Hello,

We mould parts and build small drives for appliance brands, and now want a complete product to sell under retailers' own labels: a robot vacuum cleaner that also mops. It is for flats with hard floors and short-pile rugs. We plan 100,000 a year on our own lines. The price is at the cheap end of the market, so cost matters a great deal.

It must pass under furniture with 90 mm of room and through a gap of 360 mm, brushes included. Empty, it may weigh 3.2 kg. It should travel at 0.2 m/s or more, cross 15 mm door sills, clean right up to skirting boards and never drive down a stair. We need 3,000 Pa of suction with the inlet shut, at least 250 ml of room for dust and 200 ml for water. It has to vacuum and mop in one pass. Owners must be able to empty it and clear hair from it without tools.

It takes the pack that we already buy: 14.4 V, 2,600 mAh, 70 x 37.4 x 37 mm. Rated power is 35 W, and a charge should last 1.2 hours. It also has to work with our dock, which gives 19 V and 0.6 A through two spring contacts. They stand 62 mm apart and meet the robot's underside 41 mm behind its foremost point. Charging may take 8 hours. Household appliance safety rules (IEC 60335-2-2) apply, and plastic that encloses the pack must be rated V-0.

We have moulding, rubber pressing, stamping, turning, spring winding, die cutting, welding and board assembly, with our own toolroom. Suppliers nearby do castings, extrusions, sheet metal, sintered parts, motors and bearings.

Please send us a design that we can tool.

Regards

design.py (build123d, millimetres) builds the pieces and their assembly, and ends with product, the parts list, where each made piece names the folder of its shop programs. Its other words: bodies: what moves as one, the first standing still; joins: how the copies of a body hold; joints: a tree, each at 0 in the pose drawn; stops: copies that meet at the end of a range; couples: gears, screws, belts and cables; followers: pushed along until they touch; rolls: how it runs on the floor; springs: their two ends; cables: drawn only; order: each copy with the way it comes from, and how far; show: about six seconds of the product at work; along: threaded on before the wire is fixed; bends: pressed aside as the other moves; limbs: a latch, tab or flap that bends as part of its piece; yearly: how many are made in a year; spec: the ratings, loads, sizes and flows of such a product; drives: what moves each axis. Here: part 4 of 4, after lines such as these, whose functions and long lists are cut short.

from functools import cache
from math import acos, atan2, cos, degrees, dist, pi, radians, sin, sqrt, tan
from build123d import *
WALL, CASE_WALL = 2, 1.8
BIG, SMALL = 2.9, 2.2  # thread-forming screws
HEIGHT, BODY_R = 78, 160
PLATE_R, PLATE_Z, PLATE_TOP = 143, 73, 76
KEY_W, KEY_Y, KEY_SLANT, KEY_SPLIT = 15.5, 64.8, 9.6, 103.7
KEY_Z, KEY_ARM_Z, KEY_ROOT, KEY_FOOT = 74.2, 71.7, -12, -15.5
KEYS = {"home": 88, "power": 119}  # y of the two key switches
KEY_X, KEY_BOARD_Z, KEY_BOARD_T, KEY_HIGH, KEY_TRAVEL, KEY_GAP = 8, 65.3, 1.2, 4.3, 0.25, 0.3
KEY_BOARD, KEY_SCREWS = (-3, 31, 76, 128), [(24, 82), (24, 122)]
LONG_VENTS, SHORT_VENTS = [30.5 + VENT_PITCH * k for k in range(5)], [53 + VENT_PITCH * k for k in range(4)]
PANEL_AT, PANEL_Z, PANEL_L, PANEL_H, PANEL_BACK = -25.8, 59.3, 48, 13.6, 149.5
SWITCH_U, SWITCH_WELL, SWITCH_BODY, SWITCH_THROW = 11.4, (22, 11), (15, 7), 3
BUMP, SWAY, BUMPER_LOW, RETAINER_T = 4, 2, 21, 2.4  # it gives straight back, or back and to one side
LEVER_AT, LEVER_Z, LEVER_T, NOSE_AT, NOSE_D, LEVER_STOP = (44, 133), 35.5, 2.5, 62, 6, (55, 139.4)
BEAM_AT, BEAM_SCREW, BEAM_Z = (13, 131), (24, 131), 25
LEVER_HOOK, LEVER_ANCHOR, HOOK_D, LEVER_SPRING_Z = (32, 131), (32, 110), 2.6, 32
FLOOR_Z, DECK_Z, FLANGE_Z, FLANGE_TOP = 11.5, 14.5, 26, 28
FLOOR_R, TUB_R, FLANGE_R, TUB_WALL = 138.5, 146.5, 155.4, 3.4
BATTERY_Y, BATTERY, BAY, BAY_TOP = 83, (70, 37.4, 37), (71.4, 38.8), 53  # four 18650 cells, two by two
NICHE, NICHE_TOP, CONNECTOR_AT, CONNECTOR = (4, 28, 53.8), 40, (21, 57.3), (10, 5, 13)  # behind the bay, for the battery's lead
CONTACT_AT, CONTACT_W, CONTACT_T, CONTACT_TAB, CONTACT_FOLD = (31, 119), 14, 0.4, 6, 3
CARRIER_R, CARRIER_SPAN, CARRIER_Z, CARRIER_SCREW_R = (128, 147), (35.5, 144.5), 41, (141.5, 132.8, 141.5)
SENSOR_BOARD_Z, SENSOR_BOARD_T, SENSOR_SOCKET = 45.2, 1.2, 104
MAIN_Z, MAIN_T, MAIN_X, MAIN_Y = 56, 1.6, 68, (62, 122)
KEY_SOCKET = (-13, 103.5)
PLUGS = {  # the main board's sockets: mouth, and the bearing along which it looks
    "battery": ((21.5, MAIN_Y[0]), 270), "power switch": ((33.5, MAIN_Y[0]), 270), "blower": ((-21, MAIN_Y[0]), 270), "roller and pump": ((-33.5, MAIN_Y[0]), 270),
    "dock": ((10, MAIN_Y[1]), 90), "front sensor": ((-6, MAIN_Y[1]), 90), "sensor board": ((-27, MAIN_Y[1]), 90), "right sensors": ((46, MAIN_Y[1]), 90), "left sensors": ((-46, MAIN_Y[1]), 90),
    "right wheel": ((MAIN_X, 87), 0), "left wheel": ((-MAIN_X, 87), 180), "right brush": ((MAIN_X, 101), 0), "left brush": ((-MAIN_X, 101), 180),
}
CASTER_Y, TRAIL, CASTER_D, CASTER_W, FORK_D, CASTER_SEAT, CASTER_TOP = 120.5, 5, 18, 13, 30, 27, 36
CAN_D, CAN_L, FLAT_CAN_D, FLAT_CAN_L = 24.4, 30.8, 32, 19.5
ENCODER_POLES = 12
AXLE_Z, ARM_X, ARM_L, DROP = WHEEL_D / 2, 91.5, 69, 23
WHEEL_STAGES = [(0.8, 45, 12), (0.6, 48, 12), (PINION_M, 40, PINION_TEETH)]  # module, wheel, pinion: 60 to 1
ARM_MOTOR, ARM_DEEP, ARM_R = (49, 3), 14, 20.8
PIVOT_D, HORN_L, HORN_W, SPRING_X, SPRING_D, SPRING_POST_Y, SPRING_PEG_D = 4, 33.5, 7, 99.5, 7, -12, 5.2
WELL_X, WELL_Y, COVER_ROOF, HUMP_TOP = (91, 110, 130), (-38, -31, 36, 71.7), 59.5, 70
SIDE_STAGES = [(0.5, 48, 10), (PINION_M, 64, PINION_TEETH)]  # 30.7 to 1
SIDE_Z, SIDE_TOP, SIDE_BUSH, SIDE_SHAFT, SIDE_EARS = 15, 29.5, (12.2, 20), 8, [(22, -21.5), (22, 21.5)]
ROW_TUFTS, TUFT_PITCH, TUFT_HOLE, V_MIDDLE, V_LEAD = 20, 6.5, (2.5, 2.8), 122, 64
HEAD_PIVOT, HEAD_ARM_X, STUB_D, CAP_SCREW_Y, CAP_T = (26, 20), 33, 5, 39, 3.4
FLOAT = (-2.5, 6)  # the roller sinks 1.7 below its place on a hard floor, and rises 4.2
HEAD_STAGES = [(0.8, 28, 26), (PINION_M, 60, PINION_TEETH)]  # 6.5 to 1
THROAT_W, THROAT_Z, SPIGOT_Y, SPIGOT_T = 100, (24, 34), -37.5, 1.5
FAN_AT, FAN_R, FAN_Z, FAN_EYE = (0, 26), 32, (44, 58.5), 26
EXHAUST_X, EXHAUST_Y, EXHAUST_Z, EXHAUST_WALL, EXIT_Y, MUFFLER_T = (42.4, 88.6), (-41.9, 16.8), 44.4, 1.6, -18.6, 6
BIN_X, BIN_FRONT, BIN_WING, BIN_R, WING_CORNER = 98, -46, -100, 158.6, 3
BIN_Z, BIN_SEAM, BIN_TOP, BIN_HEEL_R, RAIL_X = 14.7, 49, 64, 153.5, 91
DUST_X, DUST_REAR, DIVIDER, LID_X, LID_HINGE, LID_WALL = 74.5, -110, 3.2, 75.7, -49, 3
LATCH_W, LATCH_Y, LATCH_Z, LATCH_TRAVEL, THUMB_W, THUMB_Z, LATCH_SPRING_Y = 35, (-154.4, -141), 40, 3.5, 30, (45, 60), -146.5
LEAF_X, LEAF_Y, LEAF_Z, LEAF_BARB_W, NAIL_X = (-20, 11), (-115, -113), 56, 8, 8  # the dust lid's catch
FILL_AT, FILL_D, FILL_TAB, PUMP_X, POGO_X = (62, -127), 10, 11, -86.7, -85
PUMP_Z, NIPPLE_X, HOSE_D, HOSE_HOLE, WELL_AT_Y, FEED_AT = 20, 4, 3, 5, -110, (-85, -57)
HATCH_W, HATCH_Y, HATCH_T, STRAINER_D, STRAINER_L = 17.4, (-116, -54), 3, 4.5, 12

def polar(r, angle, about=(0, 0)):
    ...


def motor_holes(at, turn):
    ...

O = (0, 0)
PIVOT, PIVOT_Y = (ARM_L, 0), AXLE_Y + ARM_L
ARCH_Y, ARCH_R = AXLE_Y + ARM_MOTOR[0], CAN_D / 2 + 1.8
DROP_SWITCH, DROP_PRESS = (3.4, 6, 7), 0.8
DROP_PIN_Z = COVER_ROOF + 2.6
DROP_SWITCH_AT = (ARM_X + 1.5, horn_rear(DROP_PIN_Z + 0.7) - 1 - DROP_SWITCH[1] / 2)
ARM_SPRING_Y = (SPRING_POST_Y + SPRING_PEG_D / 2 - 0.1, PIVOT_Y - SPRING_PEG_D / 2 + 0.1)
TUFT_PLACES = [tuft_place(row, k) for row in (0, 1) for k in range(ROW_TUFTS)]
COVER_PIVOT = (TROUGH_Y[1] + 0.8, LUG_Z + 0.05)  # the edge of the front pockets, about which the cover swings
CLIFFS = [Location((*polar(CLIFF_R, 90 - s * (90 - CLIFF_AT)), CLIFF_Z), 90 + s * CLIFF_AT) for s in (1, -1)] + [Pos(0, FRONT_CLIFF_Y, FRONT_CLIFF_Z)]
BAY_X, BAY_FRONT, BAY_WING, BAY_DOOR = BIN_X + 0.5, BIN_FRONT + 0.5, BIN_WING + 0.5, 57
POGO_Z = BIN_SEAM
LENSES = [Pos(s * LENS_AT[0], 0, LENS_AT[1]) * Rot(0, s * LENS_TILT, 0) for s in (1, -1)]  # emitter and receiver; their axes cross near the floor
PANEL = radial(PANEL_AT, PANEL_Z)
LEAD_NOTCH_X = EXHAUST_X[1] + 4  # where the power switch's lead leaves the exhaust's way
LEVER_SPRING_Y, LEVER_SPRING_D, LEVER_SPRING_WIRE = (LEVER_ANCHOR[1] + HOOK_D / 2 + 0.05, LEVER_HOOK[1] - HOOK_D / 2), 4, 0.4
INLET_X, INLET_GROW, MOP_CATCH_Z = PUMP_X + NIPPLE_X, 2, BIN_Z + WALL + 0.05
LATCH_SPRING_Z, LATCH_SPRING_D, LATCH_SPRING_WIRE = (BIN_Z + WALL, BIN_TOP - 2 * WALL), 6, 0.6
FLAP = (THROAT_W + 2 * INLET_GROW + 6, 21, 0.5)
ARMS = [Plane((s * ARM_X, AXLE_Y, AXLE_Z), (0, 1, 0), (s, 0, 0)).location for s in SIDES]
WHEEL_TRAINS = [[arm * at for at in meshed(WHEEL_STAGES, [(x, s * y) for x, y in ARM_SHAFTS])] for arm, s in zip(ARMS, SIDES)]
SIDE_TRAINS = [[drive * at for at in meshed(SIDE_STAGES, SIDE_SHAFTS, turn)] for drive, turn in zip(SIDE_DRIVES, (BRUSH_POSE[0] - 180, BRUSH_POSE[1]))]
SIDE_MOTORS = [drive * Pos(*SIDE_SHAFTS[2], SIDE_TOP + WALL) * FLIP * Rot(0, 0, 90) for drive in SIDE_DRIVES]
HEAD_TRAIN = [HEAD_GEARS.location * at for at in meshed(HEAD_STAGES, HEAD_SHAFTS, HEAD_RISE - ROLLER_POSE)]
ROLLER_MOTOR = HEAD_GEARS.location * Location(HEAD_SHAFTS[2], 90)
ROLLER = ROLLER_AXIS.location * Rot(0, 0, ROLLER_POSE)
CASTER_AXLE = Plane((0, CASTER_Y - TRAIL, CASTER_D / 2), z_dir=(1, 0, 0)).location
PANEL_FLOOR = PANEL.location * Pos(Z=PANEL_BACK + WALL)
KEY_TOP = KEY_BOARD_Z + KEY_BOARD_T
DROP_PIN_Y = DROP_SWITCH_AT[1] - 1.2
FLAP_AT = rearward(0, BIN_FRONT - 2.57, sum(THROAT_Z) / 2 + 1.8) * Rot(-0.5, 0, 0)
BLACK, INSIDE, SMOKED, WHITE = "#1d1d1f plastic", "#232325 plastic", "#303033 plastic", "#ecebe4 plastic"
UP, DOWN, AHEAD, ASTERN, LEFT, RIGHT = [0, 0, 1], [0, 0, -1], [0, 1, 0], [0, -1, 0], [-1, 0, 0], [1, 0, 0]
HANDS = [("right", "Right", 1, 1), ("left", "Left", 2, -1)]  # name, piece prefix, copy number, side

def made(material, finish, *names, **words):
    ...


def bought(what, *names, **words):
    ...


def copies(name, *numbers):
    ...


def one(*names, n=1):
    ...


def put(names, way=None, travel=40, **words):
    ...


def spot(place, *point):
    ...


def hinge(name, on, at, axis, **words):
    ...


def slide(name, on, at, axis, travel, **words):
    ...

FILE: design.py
MOTOR_THREADS = [{"male": False, "d": 2.5, "pitch": 0.45, "from": [*at, 0], "to": [*at, -3.5]} for at in motor_holes(O, 0)]
WHEEL_MOTOR = "brushed DC motor 370, 14.4 V 3 W, 4800 rpm, 6 mN m"
SIDE_MOTOR = "brushed DC motor 500TB, 14.4 V 1 W, 4900 rpm, 1.8 mN m"
BRUSH_MOTOR = "brushed DC motor 370, 14.4 V 7 W, 7800 rpm, 8.5 mN m"
BLOWER = "brushless DC motor 14.4 V 20 W, 24000 rpm shut and 18000 rpm at full flow, with constant-power driver and blower for 3000 Pa"

pieces = {
    **made("PC-ABS V0", INSIDE, "Chassis", "Bottom cover"),
    **made("PC-ABS", BLACK, "Top shell", "Bumper"),
    **made("ABS", BLACK, "Bumper retainer", "Switch panel", "Drop sensor housing"),
    **made("ABS", "#232325 plastic", "Top plate"),
    **made("ABS", "#b4b5b8 paint", "Power button", "Home button"),
    **made("PC", "#0d0c10 plastic", "Window"),
    **made("rubber EPDM", "black rubber", "Rubbing strip", "Inlet flap", "Duct seal", "Pump hatch"),
    **made("rubber EPDM", "#55575c rubber", "Blade"),
    **made("TPE", "#333336 rubber", "Tyre"),
    **made("TPU", "#38383b plastic", "Side brush"),
    **made("silicone", "#77797d rubber", "Scraper", "Fill plug", "Bellows"),
    **made("PC-ABS", "#4a4c50 plastic", "Right arm case", "Left arm case", "Right arm lid", "Left arm lid"),
    **made("ABS", INSIDE, "Right wheel cover", "Left wheel cover", "Wheel", "Sensor carrier", "Duct", "Exhaust duct", "Roller cover"),
    **made("ABS", "#6a6d72 plastic", "Side lid", "Head", "Roller core", "Roller drive end", "Roller idle end", "End cap"),
    **made("rubber EPDM", "#6a6d72 rubber", "Filter frame"),
    **made("acetal (POM)", WHITE, "First wheel gear", "Axle gear", "Side cluster gear", "Head cluster gear", "Pivot cap"),
    **made("acetal (POM)", BLACK, "Right bumper lever", "Left bumper lever"),  # with carbon black, so that their flags stop infrared light
    **made("acetal (POM)", "#6a6d72 plastic", "Side case", "Head lid"),
    **made("PA6", "#e3dcc4 plastic", "Second wheel gear", "Brush gear", "Roller gear"),
    **made("acetal (POM)", BLACK, "Caster fork", "Latch"),
    **made("PA6", INSIDE, "Caster roller"),
    **made("PC", SMOKED, "Container", "Dust lid"), **made("PC", SMOKED, "Container cover", set=True),
    **made("ABS", "#d4d6d6 plastic", "Mop holder", "Channel cover"),
    **made("fabric", "white fabric", "Mop cloth"),
    **made("foam", "#2a2a2a foam", "Blower seal", "Hinge seal", "Rim seal", "Muffler", "Battery pad"),
    **made("brass C360", "brass", "Pinion"),
    **made("free-cutting steel 11SMnPb30", "nickel", "Axle", "Caster shaft"),
    **made("brass C260", "nickel", "Charging contact", set=True),
    **made("spring steel", "steel", "Suspension spring", "Lever spring"),
    **made("stainless steel 304", "stainless steel", "Latch spring"),
    **made("FR4", "green", "Main board", "Sensor board", "Key board"),
    **bought("TAPPING 2.9x9.5", "Shell screw", "Cover screw", "Cap screw", "Board screw"),
    **bought("countersunk tapping screw ISO 7050 ST2.9 x 9.5", "Bottom screw", material="steel", finish="blackened steel", threads=[{"male": True, "d": BIG, "pitch": -1.1, "from": [0, 0, -1.7], "to": [0, 0, -9.5]}]),
    **bought("TAPPING 2.9x13", "Side drive screw", "Blower screw"),
    **bought("TAPPING 2.2x9.5", "Arm screw", "Head screw", "Retainer screw", "Lever screw"),
    **bought("TAPPING 2.2x13", "Carrier screw"),
    **bought("TAPPING 2.2x6.5", "Key board screw", "Barrier screw", "Sensor screw"),
    **bought("ISO7045 M2.5x5", "Motor screw"),  # with a locking patch
    **bought("plain washer 2.4 x 6 x 0.5", "Lever washer", material="steel", finish="zinc steel"),
    **bought("ISO2338 2x14", "Gear pin"),  # each is shut in between case and lid
    **bought("centre-grooved pin ISO 8742 4 x 24", "Pivot pin", material="steel", finish="steel"),
    **bought("half-grooved pin ISO 8745 3 x 10", "Roller pin", material="steel", finish="steel"),
    **bought("pin 2 x 20, knurled at one end", "Caster pin", material="stainless steel", finish="stainless steel"),
    **bought("flanged polymer plain bearing 10 x 11 x 2.6", "Roller bush", material="PA6-GF30", finish="dark grey plastic"),
    **bought("spacer sleeve 5.1 x 6.8 x 4", "Bearing spacer", material="steel", finish="steel"),
    **bought("DIN6799 3.2", "Caster clip"),
    **bought("BEARING 685", "Axle bearing outer", "Axle bearing inner"), **bought("BEARING 683", "Roller bearing outer", "Roller bearing inner"),
    **bought(WHEEL_MOTOR, "Wheel motor", finish="zinc steel", material="steel", grams=38, threads=MOTOR_THREADS),
    **bought(WHEEL_MOTOR, "Wheel motor rotor", finish="copper", material="steel", grams=17),
    **bought(SIDE_MOTOR, "Side motor", finish="zinc steel", material="steel", grams=32, threads=MOTOR_THREADS),
    **bought(SIDE_MOTOR, "Side motor rotor", finish="copper", material="steel", grams=13),
    **bought(BRUSH_MOTOR, "Roller motor", finish="zinc steel", material="steel", grams=41, threads=MOTOR_THREADS),
    **bought(BRUSH_MOTOR, "Roller motor rotor", finish="copper", material="steel", grams=19),
    **bought("quadrature Hall encoder board for a 370 motor, 3.3 V", "Encoder board", finish="green", material="FR4", grams=2),
    **bought(f"plastic-bonded ferrite encoder disc 14 x 2.4, {ENCODER_POLES} poles", "Encoder disc", finish="dark grey", material="ferrite", grams=1.5),
    **bought(BLOWER, "Blower", finish="black plastic", material="PBT-GF30", grams=95), **bought(BLOWER, "Blower impeller", finish=WHITE, material="PBT-GF30", grams=25),
    **bought("rubber grommet 4 x 6 x 2", "Grommet", finish="black rubber", material="rubber", grams=0.3),
    **bought("rubber grommet 2.8 x 5 x 2", "Hose grommet", finish="black rubber", material="rubber", grams=0.2),
    **bought("mesh strainer 4.5 x 12 for a 3 mm hose", "Strainer", finish="stainless steel", material="stainless steel", grams=1),
    **bought("flanged spacer eyelet 3.1 x 4 x 6", "Eyelet", finish="brass", material="brass"),
    **bought("keyed wire-to-wire connector, 3 poles, pitch 3, 8.5 A, with panel latches, plastic rated V-0", "Battery connector", finish="black plastic", material="PA6", grams=1.2),
    **bought("lithium-ion battery pack 14.4 V 2600 mAh, 4 x 18650, with protection board and thermistor", "Battery", finish="#2a62b8 plastic", material="PVC", grams=200),
    **bought("diaphragm water pump 5 V 0.6 W with non-drip valve", "Pump", finish=WHITE, material="ABS", grams=28),
    **bought("spring-pin connector, 2 poles", "Pump spring pins", finish="black plastic", material="PA6", grams=0.6),
    **bought("pad connector, 2 poles", "Pump contact pads", finish="black plastic", material="PA6", grams=0.5),
    **bought("snap-in slide switch 30 V 0.5 A with cap", "Power switch", "Power switch slider", finish=BLACK, material="PA6", grams=1.2),
    **bought("sub-miniature microswitch 5 V with sprung plunger", "Drop switch", "Drop switch plunger", finish="black plastic", material="PA6"),
    **bought("tact switch 6 x 6 x 4.3 with sprung stem", "Key switch", "Key switch stem", finish="black plastic", material="PA6"),
    **bought("slotted optical switch 3.3 V", "Light barrier", finish="black plastic", material="PC", grams=0.8),
    **bought("infrared LED 3 mm, 940 nm, 100 mA", "Drop emitter", finish="clear", material="epoxy", grams=0.15),
    **bought("phototransistor 3 mm with daylight filter", "Drop receiver", finish="#1b2440 plastic", material="epoxy", grams=0.15),
    **bought("nylon bristle tuft 3 mm", "Bristle tuft", finish="#1a1a1a plastic", material="PA6", grams=0.2, flexible=True),
    **bought("nylon bristle tuft 2.5 mm, set with a staple", "Roller tuft", finish="#c9cacc plastic", material="PA6", grams=0.06, flexible=True),
    **bought("pleated HEPA filter medium", "Filter pleats", finish="white", material="felt", grams=4),
    **bought("nylon filter mesh", "Prefilter mesh", finish="light grey", material="fabric", grams=0.5),
}

# Plastics are welded ultrasonically; foams, rubber and the top plate are glued by adhesive film, the channel cover by solvent.
bodies, joins, joints, couples, followers, springs, drives, stops, limbs, order = {"chassis": ["Chassis-1"]}, [], [], [], [], [], [], [], [], []


def gearing(stages, names, gears):
    """Couples a train from its output back to its motor."""
    for (_, wheel_count, pinion_count), drive, follows, a, b in zip(stages, names, names[1:], gears, gears[1:]):
        couples.append({"follows": follows, "drive": drive, "ratio": -wheel_count / pinion_count, "between": [b, a]})


order += [
    put("Chassis-1"),
    put(copies("Charging contact", 1, 2), DOWN, 15), put("Battery connector-1", UP),
    *(step for n in (1, 2, 3) for step in ({"group": f"drop sensor {n}", "steps": [put(f"Drop sensor housing-{n}"), put(one("Drop emitter", "Drop receiver", n=n), UP)]}, put(f"@drop sensor {n}", UP), put(f"Sensor screw-{n}", UP))),
    {"group": "caster", "steps": [put("Caster fork-1"), put("Caster shaft-1", UP), put("Caster roller-1", DOWN), put("Caster pin-1", [1, 0, 0])]},
    put("@caster", DOWN), put("Caster clip-1", [-1, 0, 0], 12),
]
bodies["caster swivel"], bodies["caster roller"] = one("Caster fork", "Caster shaft", "Caster clip", "Caster pin"), one("Caster roller")
joints += [hinge("caster swivel", "chassis", (0, CASTER_Y, CASTER_SEAT), UP), hinge("caster roller", "caster swivel", spot(CASTER_AXLE), (-1, 0, 0))]
joins += [["Caster shaft-1", "Caster fork-1", "press"], ["Caster pin-1", "Caster fork-1", "press"]]
joins += [[f"Charging contact-{n}", "Chassis-1", "stake"] for n in (1, 2)] + [[*one(part, "Drop sensor housing", n=n), "glue"] for part in ("Drop emitter", "Drop receiver") for n in (1, 2, 3)]
joins += [["Battery connector-1", "Chassis-1", "snap"], ["Bellows-1", "Chassis-1", "press"]]

for side, Side, n, s in HANDS:  # side drives
    train, names = SIDE_TRAINS[n - 1], [f"{side} brush", f"{side} brush gear", f"{side} brush rotor"]
    tufts, pin, pinion_copy = copies("Bristle tuft", 2 * n - 1, 2 * n), f"Gear pin-{n + 4}", f"Pinion-{n + 2}"
    bodies.update(zip(names, [one("Brush gear", "Side brush", n=n) + tufts, one("Side cluster gear", n=n), [f"Side motor rotor-{n}", pinion_copy]]))
    joints += [hinge(name, "chassis", spot(at, 0, 0, SIDE_BUSH[1]), (0, 0, s)) for name, at in zip(names, train)]
    gearing(SIDE_STAGES, names, [*one("Brush gear", "Side cluster gear", n=n), pinion_copy])
    drives.append({"joint": names[0], "by": one("Side motor", "Side motor rotor", n=n), "rated": 0.04, "peak": 0.2, "speed": 960})
    joins += [[pin, f"Side case-{n}", "press"], [pinion_copy, f"Side motor rotor-{n}", "press"], [*one("Side brush", "Brush gear", n=n), "snap"], *([f"Side brush-{n}", t, "overmould"] for t in tufts)]
    order += [
        {"group": f"{side} side motor", "steps": [put(one("Side motor", "Side motor rotor", n=n)), put(f"Side lid-{n}", DOWN), put(copies("Motor screw", 2 * n + 3, 2 * n + 4), DOWN), put(pinion_copy, DOWN)]},
        {"group": f"{side} side drive", "steps": [put(f"Side case-{n}"), put(pin, UP), put(f"Brush gear-{n}", UP), put(f"Side cluster gear-{n}", UP), put(f"@{side} side motor", UP)]},
        put(f"@{side} side drive", UP, 60), put(copies("Side drive screw", n, n + 2), UP),
    ]

names, tufts = ["roller", "roller gear", "roller rotor"], copies("Roller tuft", *range(1, 2 * ROW_TUFTS + 1))  # floating head
bodies["head"] = one("Head", "Head lid", "Roller motor", "Roller bush", "Roller cover", "Scraper", "End cap", "Roller bearing outer") + copies("Head screw", 1, 2, 3) + copies("Motor screw", 9, 10) + ["Gear pin-7"]
bodies.update(zip(names, [one("Roller gear", "Roller core", "Roller drive end", "Roller idle end", "Roller pin", "Roller bearing inner") + copies("Blade", 1, 2) + tufts, ["Head cluster gear-1"], ["Roller motor rotor-1", "Pinion-5"]]))
joints.append(hinge("head", "chassis", (0, *HEAD_PIVOT), LEFT, range=list(FLOAT), lifted=True, holds_by="load"))  # the floor carries it by its bristles, blades and scraper
joints += [hinge(name, "head", spot(at), LEFT) for name, at in zip(names, HEAD_TRAIN)]  # the roller's underside runs astern, toward scraper and throat
stops += [{"joint": "head", "at": at, "between": ["Head-1", "Chassis-1"]} for at in FLOAT]
gearing(HEAD_STAGES, names, ["Roller gear-1", "Head cluster gear-1", "Pinion-5"])
drives.append({"joint": "roller", "by": one("Roller motor", "Roller motor rotor"), "rated": 0.045, "peak": 0.2, "speed": 7200})
joins += [["Gear pin-7", "Head-1", "press"], ["Roller bush-1", "Head-1", "press"], ["Pinion-5", "Roller motor rotor-1", "press"], ["Roller cover-1", "Head-1", "snap"], ["Scraper-1", "Roller cover-1", "snap"],
          ["Roller drive end-1", "Roller core-1", "weld"], ["Roller idle end-1", "Roller core-1", "weld"], ["Roller pin-1", "Roller idle end-1", "press"],
          ["Roller bearing inner-1", "Roller pin-1", "press"], ["Roller bearing outer-1", "End cap-1", "press"], *([part, "Roller core-1", "press"] for part in tufts)]
order += [
    {"group": "head", "steps": [put("Head-1"), put(["Gear pin-7", "Roller bush-1"], LEFT), put(one("Roller motor", "Roller motor rotor"), path=[[10, 0, 0], [0, 0, 40]]), put(copies("Motor screw", 9, 10), LEFT), put("Pinion-5", LEFT),
                                put("Head cluster gear-1", LEFT), put("Roller gear-1", LEFT), put("Head lid-1", LEFT), put(copies("Head screw", 1, 2, 3), LEFT)]},
    put("@head", path=[[0, 2.7, 9], [0, 0, 60]]), put("Pivot cap-1", UP), put("Pivot cap-2", path=[[0, 0, 5], [0, 16.5, 0], [0, 0, 45]]), put(copies("Cap screw", 1, 2), UP), put("Bellows-1", ASTERN),
]

for side, Side, n, s in HANDS:  # wheel modules
    train, arm, out, inward = WHEEL_TRAINS[n - 1], f"{side} arm", [s, 0, 0], [-s, 0, 0]
    names = [f"{side} wheel", f"{side} second gear", f"{side} first gear", f"{side} wheel rotor"]
    case, lid, cover = one(f"{Side} arm case", f"{Side} arm lid", f"{Side} wheel cover")
    two, lid_screws = (2 * n - 1, 2 * n), copies("Arm screw", *range(3 * n - 2, 3 * n + 1))
    pins, outers, inners = copies("Gear pin", *two), copies("Axle bearing outer", *two), copies("Axle bearing inner", *two)
    bodies[arm] = [case, lid, *pins, *outers, *lid_screws, *copies("Motor screw", *two), *one("Pivot pin", "Wheel motor", "Encoder board", n=n)]
    bodies.update(zip(names, [one("Axle", "Axle gear", "Bearing spacer", "Wheel", "Tyre", n=n) + inners, one("Second wheel gear", n=n), one("First wheel gear", n=n), one("Wheel motor rotor", "Pinion", "Encoder disc", n=n)]))
    bodies[f"{side} drop switch"] = [f"Drop switch plunger-{n}"]
    joints += [hinge(arm, "chassis", spot(ARMS[n - 1], *PIVOT, 9), RIGHT, range=[0, DROP], lifted=True), *(hinge(name, arm, spot(at, 0, 0, 8), LEFT) for name, at in zip(names, train)),
               slide(f"{side} drop switch", "chassis", (s * DROP_SWITCH_AT[0], DROP_PIN_Y, DROP_PIN_Z), ASTERN, DROP_PRESS)]
    stops += [{"joint": arm, "at": at, "between": [case, cover]} for at in (0, DROP)]
    followers.append({"joint": f"{side} drop switch", "between": [f"Drop switch plunger-{n}", case], "toward": -1})
    springs.append({"copy": f"Suspension spring-{n}", "from": ["chassis", [s * SPRING_X, ARM_SPRING_Y[0], AXLE_Z + HORN_L]], "to": [arm, [s * SPRING_X, ARM_SPRING_Y[1], AXLE_Z + HORN_L]]})
    gearing(WHEEL_STAGES, names, one("Axle gear", "Second wheel gear", "First wheel gear", "Pinion", n=n))
    drives.append({"joint": names[0], "by": one("Wheel motor", "Wheel motor rotor", n=n), "rated": 0.27, "peak": 1.0, "speed": 480})
    joins += [[part, case, "press"] for part in (*pins, f"Pivot pin-{n}")] + [[part, lid, "press"] for part in outers] + [[part, f"Axle-{n}", "press"] for part in one("Axle gear", "Wheel", n=n)]  # the two hubs hold inner rings and spacer between them
    joins += [[*one("Tyre", "Wheel", n=n), "overmould"], [*one("Pinion", "Wheel motor rotor", n=n), "press"], [*one("Encoder board", "Wheel motor", n=n), "solder"], [f"Drop switch-{n}", cover, "press"]]
    joins.append([*one("Encoder disc", "Wheel motor rotor", n=n), "glue"])  # the brittle magnet slides on, and is bonded with epoxy
    order += [
        {"group": f"{side} axle", "steps": [put(f"Axle gear-{n}"), put(f"Axle-{n}", out)]},
        {"group": f"{side} arm lid", "steps": [put(lid), put([outers[0], inners[0]], inward)]},
        {"group": f"{side} wheel", "steps": [put(f"Wheel-{n}"), put(f"Tyre-{n}", in_place="poured")]},  # the tyre is injected round the wheel
        {"group": arm, "steps": [put(case), put(pins, out), put(f"Pivot pin-{n}", out), put(one("Wheel motor", "Wheel motor rotor", n=n), inward), put(copies("Motor screw", *two), out), put(f"Pinion-{n}", out),
                                 put(f"Encoder board-{n}", inward), put(f"Encoder disc-{n}", inward), put(f"First wheel gear-{n}", out), put(f"@{side} axle", out), put(f"Second wheel gear-{n}", out),
                                 put(f"@{side} arm lid", out), put(lid_screws, out), put(f"Bearing spacer-{n}", out), put([outers[1], inners[1]], out), put(f"@{side} wheel", out)]},
        put(f"@{arm}", UP, 80), put(cover, UP, 60), put(copies("Cover screw", n, n + 2, n + 4), UP), put(one("Drop switch", "Drop switch plunger", n=n), UP), put(f"Suspension spring-{n}", UP),
    ]

bodies["bumper"] = one("Bumper", "Window", "Rubbing strip", "Bumper retainer") + copies("Retainer screw", *range(1, 6))
joints.append(slide("bumper", "chassis", (0, TUB_R, FLANGE_Z), ASTERN, BUMP))  # it also sways and tilts to either side in its V guides
stops += [{"joint": "bumper", "at": at, "between": [part, "Chassis-1"]} for at, part in ((0, "Bumper retainer-1"), (BUMP, "Bumper-1"))]
joins += [["Window-1", "Bumper-1", "glue"], ["Rubbing strip-1", "Bumper-1", "glue"]]
for side, Side, n, s in HANDS:
    lever = f"{side} lever"
    bodies[lever] = [f"{Side} bumper lever-1"]
    joints.append(hinge(lever, "chassis", (s * LEVER_AT[0], LEVER_AT[1], LEVER_Z), (0, 0, -s), range=[0, 9]))
    followers.append({"joint": lever, "between": [*bodies[lever], "Bumper-1"], "toward": -1})
    springs.append({"copy": f"Lever spring-{n}", "from": ["chassis", [s * LEVER_HOOK[0], LEVER_SPRING_Y[0], LEVER_SPRING_Z]], "to": [lever, [s * LEVER_HOOK[0], LEVER_SPRING_Y[1], LEVER_SPRING_Z]]})
    order.append({"group": lever, "steps": [put(bodies[lever]), put(f"Lever spring-{n}", DOWN)]})  # its other hook goes over the post from above, when the lever lies on its stop
    order += [put(part, UP) for part in (*one("Light barrier", "Barrier screw", n=n), f"@{lever}", *one("Lever washer", "Lever screw", n=n))]

bodies["blower"] = ["Blower impeller-1"]
joints.append(hinge("blower", "chassis", (*FAN_AT, FAN_Z[0]), UP))
drives.append({"joint": "blower", "by": one("Blower", "Blower impeller"), "rated": 0.008, "peak": 0.012, "speed": 144000})
joins += [["Blower seal-1", "Blower-1", "glue"], ["Duct seal-1", "Duct-1", "glue"], ["Duct-1", "Top shell-1", "weld"], ["Exhaust duct-1", "Top shell-1", "weld"], ["Muffler-1", "Exhaust duct-1", "glue"],
          ["Pump spring pins-1", "Chassis-1", "glue"], ["Battery pad-1", "Bottom cover-1", "glue"],
          *([f"Grommet-{n}", "Blower-1", "press"] for n in (1, 2, 3)),
          ["Switch panel-1", "Top shell-1", "glue"], ["Power switch-1", "Switch panel-1", "snap"], ["Top plate-1", "Top shell-1", "glue"]]
OUTWARD = list(PANEL.z_dir)
bodies["power switch"] = ["Power switch slider-1"]
joints.append(slide("power switch", "chassis", spot(PANEL_FLOOR, SWITCH_U, 0, 0), -PANEL.x_dir, SWITCH_THROW, holds_by=one("Power switch slider", "Power switch")))
KEY_TILT = round(degrees((KEY_GAP + KEY_TRAVEL) / (KEY_X - KEY_ROOT / 2)) - 0.15, 1)
for n, (name, y) in enumerate(KEYS.items(), 1):
    button = f"{name.capitalize()} button-1"
    bodies[f"{name} key"] = [f"Key switch stem-{n}"]
    joints.append(slide(f"{name} key", "chassis", (KEY_X, y, KEY_TOP + 2), DOWN, KEY_TRAVEL))
    limbs.append({"name": f"{name} button", "of": button, "box": [[KEY_ROOT / 2, KEY_Y - 1, KEY_TOP], [KEY_W + 1, PLATE_R + 1, HEIGHT]], "at": [KEY_ROOT / 2, y, KEY_ARM_Z + 0.5], "axis": AHEAD, "range": [0, KEY_TILT]})
    followers.append({"joint": f"{name} key", "between": [f"Key switch stem-{n}", f"{name} button"], "toward": -1})
    joins += [[button, "Top plate-1", "weld"], [f"Key switch-{n}", "Key board-1", "solder"]]
order += [
    {"group": "blower", "steps": [put(one("Blower", "Blower impeller")), put(copies("Grommet", 1, 2, 3), UP), put(copies("Eyelet", 1, 2, 3), UP), put("Blower seal-1", UP)]},
    put("@blower", UP, 60), put(copies("Blower screw", 1, 2, 3), UP), put("Pump spring pins-1", UP),
    put("Sensor carrier-1", UP), put("Sensor board-1", UP), put(copies("Carrier screw", 1, 2, 3), UP),
    put("Main board-1", UP), put(copies("Board screw", 1, 2, 3, 4), UP),
]

PULL_OUT, LEAF_BEND = 140, 3.2
bodies["container"] = one("Container", "Container cover", "Inlet flap", "Hinge seal", "Fill plug", "Pump", "Pump hatch", "Strainer", "Pump contact pads", "Latch spring", "Mop holder", "Channel cover", "Mop cloth") + copies("Hose grommet", 1, 2)
bodies["dust lid"], bodies["latch"] = one("Dust lid", "Rim seal", "Filter frame", "Filter pleats", "Prefilter mesh"), ["Latch-1"]
joints += [slide("container", "chassis", (0, BIN_WING, BIN_Z), ASTERN, PULL_OUT, comes_out=True, after={"latch": LATCH_TRAVEL}, holds_by=["Latch-1", "Top shell-1"]),
           slide("latch", "container", (0, LATCH_SPRING_Y, BIN_SEAM), DOWN, LATCH_TRAVEL),
           hinge("dust lid", "container", (0, LID_HINGE, BIN_SEAM), LEFT, range=[0, 93], after={"latch": LATCH_TRAVEL, "container": PULL_OUT, "lid catch": LEAF_BEND}, holds_by=one("Dust lid", "Container cover"))]
springs.append({"copy": "Latch spring-1", "from": ["container", [0, LATCH_SPRING_Y, LATCH_SPRING_Z[0]]], "to": ["latch", [0, LATCH_SPRING_Y, LATCH_SPRING_Z[1]]]})
limbs.append({"name": "inlet flap", "of": "Inlet flap-1", "box": [[-FLAP[0], -FLAP[1], -1], [FLAP[0], 6, 2]], "at": spot(FLAP_AT, 0, 6, FLAP[2] / 2), "axis": LEFT, "range": [0, 60]})
limbs.append({"name": "lid catch", "of": "Dust lid-1", "box": [[LEAF_X[0] + 0.2, LEAF_Y[0] - 3, LEAF_Z - 1], [LEAF_X[1] + 1, LEAF_Y[1] + 1, BIN_TOP + 1]], "at": [LEAF_X[0] + 0.2, sum(LEAF_Y) / 2, (LEAF_Z + BIN_TOP) / 2], "axis": UP, "range": [0, LEAF_BEND]})
joins += [["Container cover-1", "Container-1", "weld"], ["Inlet flap-1", "Container-1", "glue"], ["Fill plug-1", "Container cover-1", "press"], ["Pump-1", "Container-1", "glue"], ["Pump contact pads-1", "Container-1", "glue"],
          ["Hinge seal-1", "Container-1", "glue"], ["Rim seal-1", "Dust lid-1", "glue"], ["Hose grommet-1", "Container cover-1", "press"], ["Hose grommet-2", "Container-1", "press"],
          ["Pump hatch-1", "Container cover-1", "press"], ["Strainer-1", "Container-1", "press"], ["Channel cover-1", "Mop holder-1", "glue"],
          ["Mop holder-1", "Container-1", "snap"], ["Filter frame-1", "Dust lid-1", "press"], ["Filter pleats-1", "Filter frame-1", "glue"], ["Prefilter mesh-1", "Filter frame-1", "glue"]]
joins.append(["Mop cloth-1", "Mop holder-1", "glue"])  # by hook-and-loop tape, and peels off to be washed
order += [
    {"group": "filter", "steps": [put("Filter frame-1"), put("Filter pleats-1", UP), put("Prefilter mesh-1", DOWN)]},
    {"group": "dust lid", "steps": [put("Dust lid-1"), put("Rim seal-1", DOWN), put("@filter", DOWN)]},
    {"group": "cover", "steps": [put("Container cover-1"), put("@dust lid", path=[[0, 0, -1.9], [0, 80, 0]])]},
    {"group": "container", "steps": [put("Container-1"), put("Inlet flap-1", path=[[0, -2, 0], [0, 0, 40]]), put("Hose grommet-2", DOWN), put("Pump contact pads-1", UP), put("Latch spring-1", UP, 50), put("Latch-1", UP),
                                     put("Hinge seal-1", UP), put("@cover", UP),
                                     put("Pump-1", UP, 60), put("Strainer-1", UP, 60), put("Hose grommet-1", UP), put("Pump hatch-1", UP), put("Fill plug-1", UP)]},
    put("@container", ASTERN, PULL_OUT),
]

order += [  # closing up
    {"group": "key board", "steps": [put("Key board-1"), *(put(one("Key switch", "Key switch stem", n=n), UP) for n in (1, 2))]},
    {"group": "switch panel", "steps": [put("Switch panel-1"), put(one("Power switch", "Power switch slider"), OUTWARD)]},
    {"group": "exhaust", "steps": [put("Exhaust duct-1"), put("Muffler-1", UP)]},
    {"group": "shell", "steps": [put("Top shell-1"), put("Duct-1", DOWN), put("@exhaust", DOWN), put("Duct seal-1", path=[[0, -1, 0], [0, 0, -30]]), put("@key board", DOWN), put(copies("Key board screw", 1, 2), DOWN), put("@switch panel", OUTWARD)]},
    put("@shell", UP, 70), put(copies("Shell screw", *range(1, 7)), DOWN, 60),
    {"group": "bumper", "steps": [put("Bumper-1"), put("Window-1", AHEAD, 170), put("Rubbing strip-1", AHEAD, 170)]},
    put("@bumper", UP, 70), put("Bumper retainer-1", DOWN), put(copies("Retainer screw", *range(1, 6)), DOWN),
    {"group": "plate", "steps": [put("Top plate-1"), put(one("Power button", "Home button"), DOWN)]}, put("@plate", UP),
    put("Battery-1", DOWN, 60), {"group": "bottom", "steps": [put("Bottom cover-1"), put("Battery pad-1", UP)]}, put("@bottom", DOWN), put(copies("Bottom screw", *range(1, 7)), DOWN),
    {"group": "end cap", "steps": [put("End cap-1"), put(one("Roller bearing outer", "Roller bearing inner"), LEFT)]},
    {"group": "roller", "steps": [put("Roller core-1"), *(put(f"Roller tuft-{n}", spot(Rot(ROLLER.orientation), *at.z_dir), 15) for n, at in enumerate(TUFT_PLACES, 1)), put("Roller drive end-1", LEFT),
                                  put(copies("Blade", 1, 2), RIGHT, 140), put("Roller idle end-1", RIGHT), put("Roller pin-1", RIGHT), put("@end cap", RIGHT)]},
    put("@roller", path=[[4.2, 0, 0], [0, 0, -50]]),
    {"group": "roller cover", "steps": [put("Roller cover-1"), put("Scraper-1", DOWN)]}, put("@roller cover", turn={"at": [0, *COVER_PIVOT], "axis": RIGHT, "angle": 14}, path=[[0, 2, 0], [0, 0, -40]]),
    *(step for side, _, n, _ in HANDS for step in ({"group": f"{side} brush", "steps": [put(copies("Bristle tuft", 2 * n - 1, 2 * n)), put(f"Side brush-{n}", in_place="poured")]}, put(f"@{side} brush", DOWN))),  # the hub is injected round the tufts
    {"group": "mop", "steps": [put("Mop holder-1"), put("Channel cover-1", UP), put("Mop cloth-1", DOWN)]}, put("@mop", DOWN),
]


# Wiring
#
# Rails
#   14.4 V  battery (4S, own protection and thermistor), 8.5 A connectors, 5 A slow fuse, and a MOSFET whose gate the power switch works;
#           3.1 A with every drive at its rating, 7.2 A for the moment in which all of them jam;
#           a shunt and a divider give the controller the battery's current and voltage
#   5 V     TPS54202 step-down, 2 A, fed through a diode each from the battery and the dock: pump and the 3.3 V regulator
#   3.3 V   AMS1117 from 5 V, 0.5 A: controller, radio, gyroscope, encoders, sensors, keys
#   19 V    dock, 0.6 A, through the two charging contacts, "dock" and a diode to a CN3704 charger, 16.8 V within 1 %, 0.43 A;
#           it reads the thermistor, trickles a flat pack, and needs neither the controller nor the power switch
# Loads, with their driver or input and the main board's socket
#   wheel motors   0.32 A, held to 1 A  a DRV8870 each                  "right wheel", "left wheel", pins 1 and 2
#   encoders       3.3 V                two inputs each                 the same cable, pins 3 to 6
#   drop switches                       an input each                   the same socket, pins 7 and 8
#   side motors    0.1 A, 0.45 A peak   AO3400A, shunt and PTC each     "right brush", "left brush"
#   roller motor   0.74 A, 2.7 A peak   AO3400A with shunt              "roller and pump", pins 1 and 2
#   pump           5 V 0.12 A           AO3400A                         "roller and pump", pins 3 and 4, through the spring pins
#   blower         1.4 A                its own driver                  "blower": supply, speed command and tacho
#   drop sensors   pulsed, 40 mA        AO3401A, an input each          "front sensor"; "right sensors", "left sensors", pins 1 to 4
#   light barriers pulsed, 10 mA        the same AO3401A, an input each "right sensors", "left sensors", pins 5 to 7
#   wall sensors and dock receivers     multiplexer and inputs          "sensor board"
#   keys                                an input each                   "key board"
# The power switch cuts all drives; the controller stops them on a key, a jam, a dropped wheel or a missing floor.
# It reads each drop sensor lit and unlit, and only the difference counts as floor.
# It slows the blower whenever the whole robot would draw more than 31 W.

PLUG_Z, SOCKET_HIGH = MAIN_Z + MAIN_T + 2.2, 4.2
RED, EBONY, YELLOW, BLUE, GREY = "red plastic", "black plastic", "yellow plastic", "blue plastic", "grey plastic"
BATTERY_D, POWER_D, WIRE_D, SIGNAL_D = 1.7, 1.4, 1, 0.7
cables = []


def plug(name, pins, of, pitch=2):
    """Where these pins' wires leave a socket of the main board."""
    mouth, facing = PLUGS[name]
    return [("chassis", (*polar((pin - (of + 1) / 2) * pitch, facing + 90, mouth), PLUG_Z), (*polar(1, facing), 0)) for pin in pins]


def loom(d, colours, starts, way, ends, side=1):
    """Wires side by side through the points of `way`, which side -1 mirrors. An end is (body, point, direction): a list gives each wire its own."""
    way = [Vector(side * x, y, z) for x, y, z in way]
    for k, colour in enumerate(colours):
        beside = lambda heading: Vector(0, 0, 1).cross(heading).normalized() * (k - (len(colours) - 1) / 2) * (d + 0.05)
        own = lambda end, near, sense: end[k] if isinstance(end, list) else (end[0], Vector(end[1]) + beside((Vector(end[1]) - near) * sense), end[2])
        start, end = own(starts, way[0], -1), own(ends, way[-1], 1)
        course = [Vector(start[1]), *way, Vector(end[1])]
        headings = [((b - a).normalized() + (c - b).normalized()).normalized() for a, b, c in zip(course, course[1:], course[2:])]
        between = [(start[0], at + beside(heading), heading) for at, heading in zip(way, headings)]
        cables.append({"d": d, "finish": colour, "through": [[body, *([round(v, 2) for v in vector] for vector in vectors)] for body, *vectors in (start, *between, end)]})


def motor_tags(body, place, d, length):
    return [(body, spot(place, 0, s * (d / 2 - 3), -length - 1.6), ASTERN) for s in (1, -1)]


def battery_poles(z, way):
    return [("chassis", (CONNECTOR_AT[0] + x, CONNECTOR_AT[1], z), way) for x in (-3, 0, 3)]


def lens_leads(cliff, lenses):
    return [("chassis", spot(cliff * lens, 0, s * 1.27, 3), DOWN) for lens in lenses for s in (1, -1)]


loom(BATTERY_D, [EBONY, YELLOW, RED], plug("battery", (1, 2, 3), 3, 3), [(21, 56, 57.5), (21, 54, 51)], battery_poles(NICHE_TOP + 0.6, DOWN))
loom(BATTERY_D, [EBONY, YELLOW, RED], battery_poles(NICHE_TOP - CONNECTOR[2], DOWN), [(18, 60, 15), (9, 59, 16), (7.5, 57, 27)], ("chassis", (9, BATTERY_Y - BATTERY[1] / 2, 32), AHEAD))
loom(WIRE_D, [RED, EBONY], plug("power switch", (1, 2), 2),
     [(38, 54, 60), (56, 50, 61), (76, 49, 62), (82, 43, 62), (76, 37, 62), (58, 37, 63), (52, 31, 63), (58, 25, 63), (80, 24, 62), (LEAD_NOTCH_X, 12, 61), (LEAD_NOTCH_X, -8, 60.7), (LEAD_NOTCH_X, EXIT_Y + 1, 60.7),
      (LEAD_NOTCH_X, -24, 60.7), (103, -36, 63), (115, -42, 62)], [("chassis", spot(PANEL_FLOOR, SWITCH_U + u, 0, -11), OUTWARD) for u in (-3, 3)])  # a loop, so that the shell lifts 150 before it is unplugged
loom(POWER_D, [RED, EBONY, BLUE, YELLOW], plug("blower", (1, 2, 3, 4), 4), [(-20, 56, 57), (-15, 55, 41), (-9, 46, 36)], ("chassis", (*polar(14.5, 110, FAN_AT), FAN_Z[0] - 11), (*polar(1, 290), 0)))
loom(POWER_D, [RED, EBONY], plug("roller and pump", (1, 2), 4, 2.5), [(-38, 53, 57), (-37, 37, 52)], motor_tags("head", ROLLER_MOTOR, CAN_D, CAN_L))
loom(WIRE_D, [RED, EBONY], plug("roller and pump", (3, 4), 4, 2.5), [(-34, 54, 60), (-54, 28, 59), (-66, 1, 56), (-81, -31, 50)], [("chassis", (POGO_X + x, BAY_FRONT + 5, POGO_Z), ASTERN) for x in (-2, 2)])
loom(WIRE_D, [RED, EBONY], [("container", (POGO_X + x, BIN_FRONT - 5, POGO_Z), ASTERN) for x in (-2, 2)], [(-85, -56, 47), (-84, -57, 37)], [("container", (PUMP_X + x, -62, PUMP_Z + 15), ASTERN) for x in (1, 5)])
loom(SIGNAL_D, [RED, EBONY, *[GREY] * 7], plug("sensor board", range(1, 10), 9, 1.25), [(-30, 128, 56)], ("chassis", (*polar(sum(CARRIER_R) / 2 + 1, SENSOR_SOCKET), SENSOR_BOARD_Z + SENSOR_BOARD_T + SOCKET_HIGH), DOWN))
loom(SIGNAL_D, [RED, EBONY, GREY, GREY], ("chassis", (KEY_BOARD[0], KEY_SOCKET[1], KEY_TOP + 2), LEFT), [(-16, 105, 68), (-38, 112, 68), (-52, 99, 67), (-38, 88, 67), (-19, 98, 66)],
     ("chassis", (*KEY_SOCKET, MAIN_Z + MAIN_T + SOCKET_HIGH), DOWN))  # a loop, so that the shell lifts far enough to unplug it
for pins, lens, s in ((1, 2), LENSES[0], 1), ((3, 4), LENSES[1], -1):
    loom(SIGNAL_D, [RED if s > 0 else GREY, EBONY], plug("front sensor", pins, 4, 1.25), [(-5 + s, 126.5, 55), (5 * s, 124.5, 44), (5 * s, 127, 38), (5 * s, 135, 37)], lens_leads(CLIFFS[2], [lens]))
for pin, colour, s, way in (1, RED, 1, [(15, 128, 59), (22, 127, 56), (24, 120, 49)]), (2, EBONY, -1, [(1, 130, 56), (-8, 123, 49), (-15, 121, 36)]):
    loom(POWER_D, [colour], plug("dock", [pin], 2), way, ("chassis", (s * (CONTACT_AT[0] - 5.5), CONTACT_AT[1], DECK_Z + CONTACT_T), DOWN))

for side, _, n, s in HANDS:
    encoder = (s * (ARM_X - CAN_L - 1.5), ARCH_Y, AXLE_Z + ARM_MOTOR[1] + CAN_D / 2 - 0.4)
    drop_tags = [("chassis", (s * (DROP_SWITCH_AT[0] - DROP_SWITCH[0] / 2), DROP_SWITCH_AT[1] + s * y, COVER_ROOF + 4.5), (s, 0, 0)) for y in (-1.5, 1.5)]
    loom(WIRE_D, [RED, BLUE, RED, EBONY, GREY, GREY], plug(f"{side} wheel", range(1, 7), 8), [(80, 74, 55), (81, 58, 54), (68, 48, 56)], (f"{side} arm", encoder, DOWN), s)  # a bow, for the arm's whole drop
    loom(WIRE_D, [YELLOW, EBONY], plug(f"{side} wheel", (7, 8), 8), [(77, 72, 62), (79, 67, 62), (83, 58, 63)], drop_tags, s)
    loom(WIRE_D, [RED, EBONY], plug(f"{side} brush", (1, 2), 2), [(77, 104, 57), (75, 111, 54), (66, 109, 53)], motor_tags("chassis", SIDE_MOTORS[n - 1], FLAT_CAN_D, FLAT_CAN_L)[::-s], s)  # the right motor is poled the other way, so that both brushes sweep inward
    loom(SIGNAL_D, [RED, EBONY, GREY, EBONY], plug(f"{side} sensors", (1, 2, 3, 4), 7, 1.25), [(53, 128, 65), (60, 126, 62), (76, 110, 60), (104, 87, 56), (119, 71, 48)], lens_leads(CLIFFS[n - 1], LENSES), s)
    loom(SIGNAL_D, [RED, GREY, EBONY], plug(f"{side} sensors", (5, 6, 7), 7, 1.25), [(38, 127, 53), (28, 123, 52), (24, 123, 44), (22, 124, 39)], ("chassis", (s * (BEAM_AT[0] + 4), BEAM_AT[1] - 3, BEAM_Z + 3), AHEAD), s)

# Silicone hoses, from the strainer through a grommet to the pump, and from the pump to the grommet in the floor; listed with the cables
NIPPLE_Y, NIPPLE_Z, HOSE_TOP = -92, PUMP_Z + 21, BIN_TOP - HATCH_T - 1.7
for way in ([((INLET_X, WELL_AT_Y, BIN_Z + WALL + STRAINER_L), UP), ((INLET_X, WELL_AT_Y, BIN_SEAM + 1), UP), ((INLET_X, (WELL_AT_Y + NIPPLE_Y) / 2, HOSE_TOP), AHEAD), ((INLET_X, NIPPLE_Y, BIN_SEAM + 1), DOWN), ((INLET_X, NIPPLE_Y, NIPPLE_Z), DOWN)],
            [((PUMP_X - NIPPLE_X, NIPPLE_Y, NIPPLE_Z), UP), ((PUMP_X - 2, (NIPPLE_Y + FEED_AT[1]) / 2, HOSE_TOP - 1), AHEAD), ((*FEED_AT, NIPPLE_Z), DOWN), ((*FEED_AT, BIN_Z + 1), DOWN)]):
    cables.append({"d": HOSE_D, "finish": "clear", "through": [["container", list(at), heading] for at, heading in way]})

product = {
    "name": "Slim robot vacuum and mop",
    "yearly": 100000,
    "pieces": pieces, "bodies": bodies, "joins": joins, "joints": joints, "stops": stops, "couples": couples, "followers": followers, "limbs": limbs, "springs": springs, "drives": drives,
    "bends": [["Bellows-1", "Head-1"], ["Bellows-1", "Container-1"], ["Duct seal-1", "Dust lid-1"]],
    "rolls": {"along": AHEAD, "wheels": [["right wheel", "Tyre-1"], ["left wheel", "Tyre-2"], ["caster roller", "Caster roller-1"]]},
    "cables": cables,
    "order": order,
    "show": [
        {"move": {"power button": KEY_TILT}, "seconds": 0.3}, {"move": {"power button": 0}, "seconds": 0.2},
        {"move": {"roll": 400, "right brush": 1440, "left brush": 1440, "roller": 3600, "blower": 7200, "inlet flap": 50}, "seconds": 2.5, "steady": True},
        {"move": {"bumper": BUMP}, "seconds": 0.3},
        {"move": {"roll": 200, "bumper": 0, "caster swivel": 180, "right brush": 2160, "left brush": 2160, "roller": 5400, "blower": 10800}, "seconds": 1.3},
        {"move": {"latch": LATCH_TRAVEL, "inlet flap": 0}, "seconds": 0.3}, {"move": {"container": PULL_OUT}, "seconds": 0.7}, {"move": {"lid catch": LEAF_BEND}, "seconds": 0.2}, {"move": {"dust lid": 90}, "seconds": 0.6},
    ],
    "spec": {"size": [2 * BODY_R, 2 * BODY_R, HEIGHT], "grams": 2840, "volts": 14.4, "watts": 35, "run_hours": 1.2,
             "flows": [{"of": "air", "bar": 0.03, "in": [0, SPIGOT_Y + 2, sum(THROAT_Z) / 2], "out": [*polar(TUB_R + 3, PANEL_AT + 10), LONG_VENTS[2]], "open": {"inlet flap": 50}, "bore": 7}]},
}
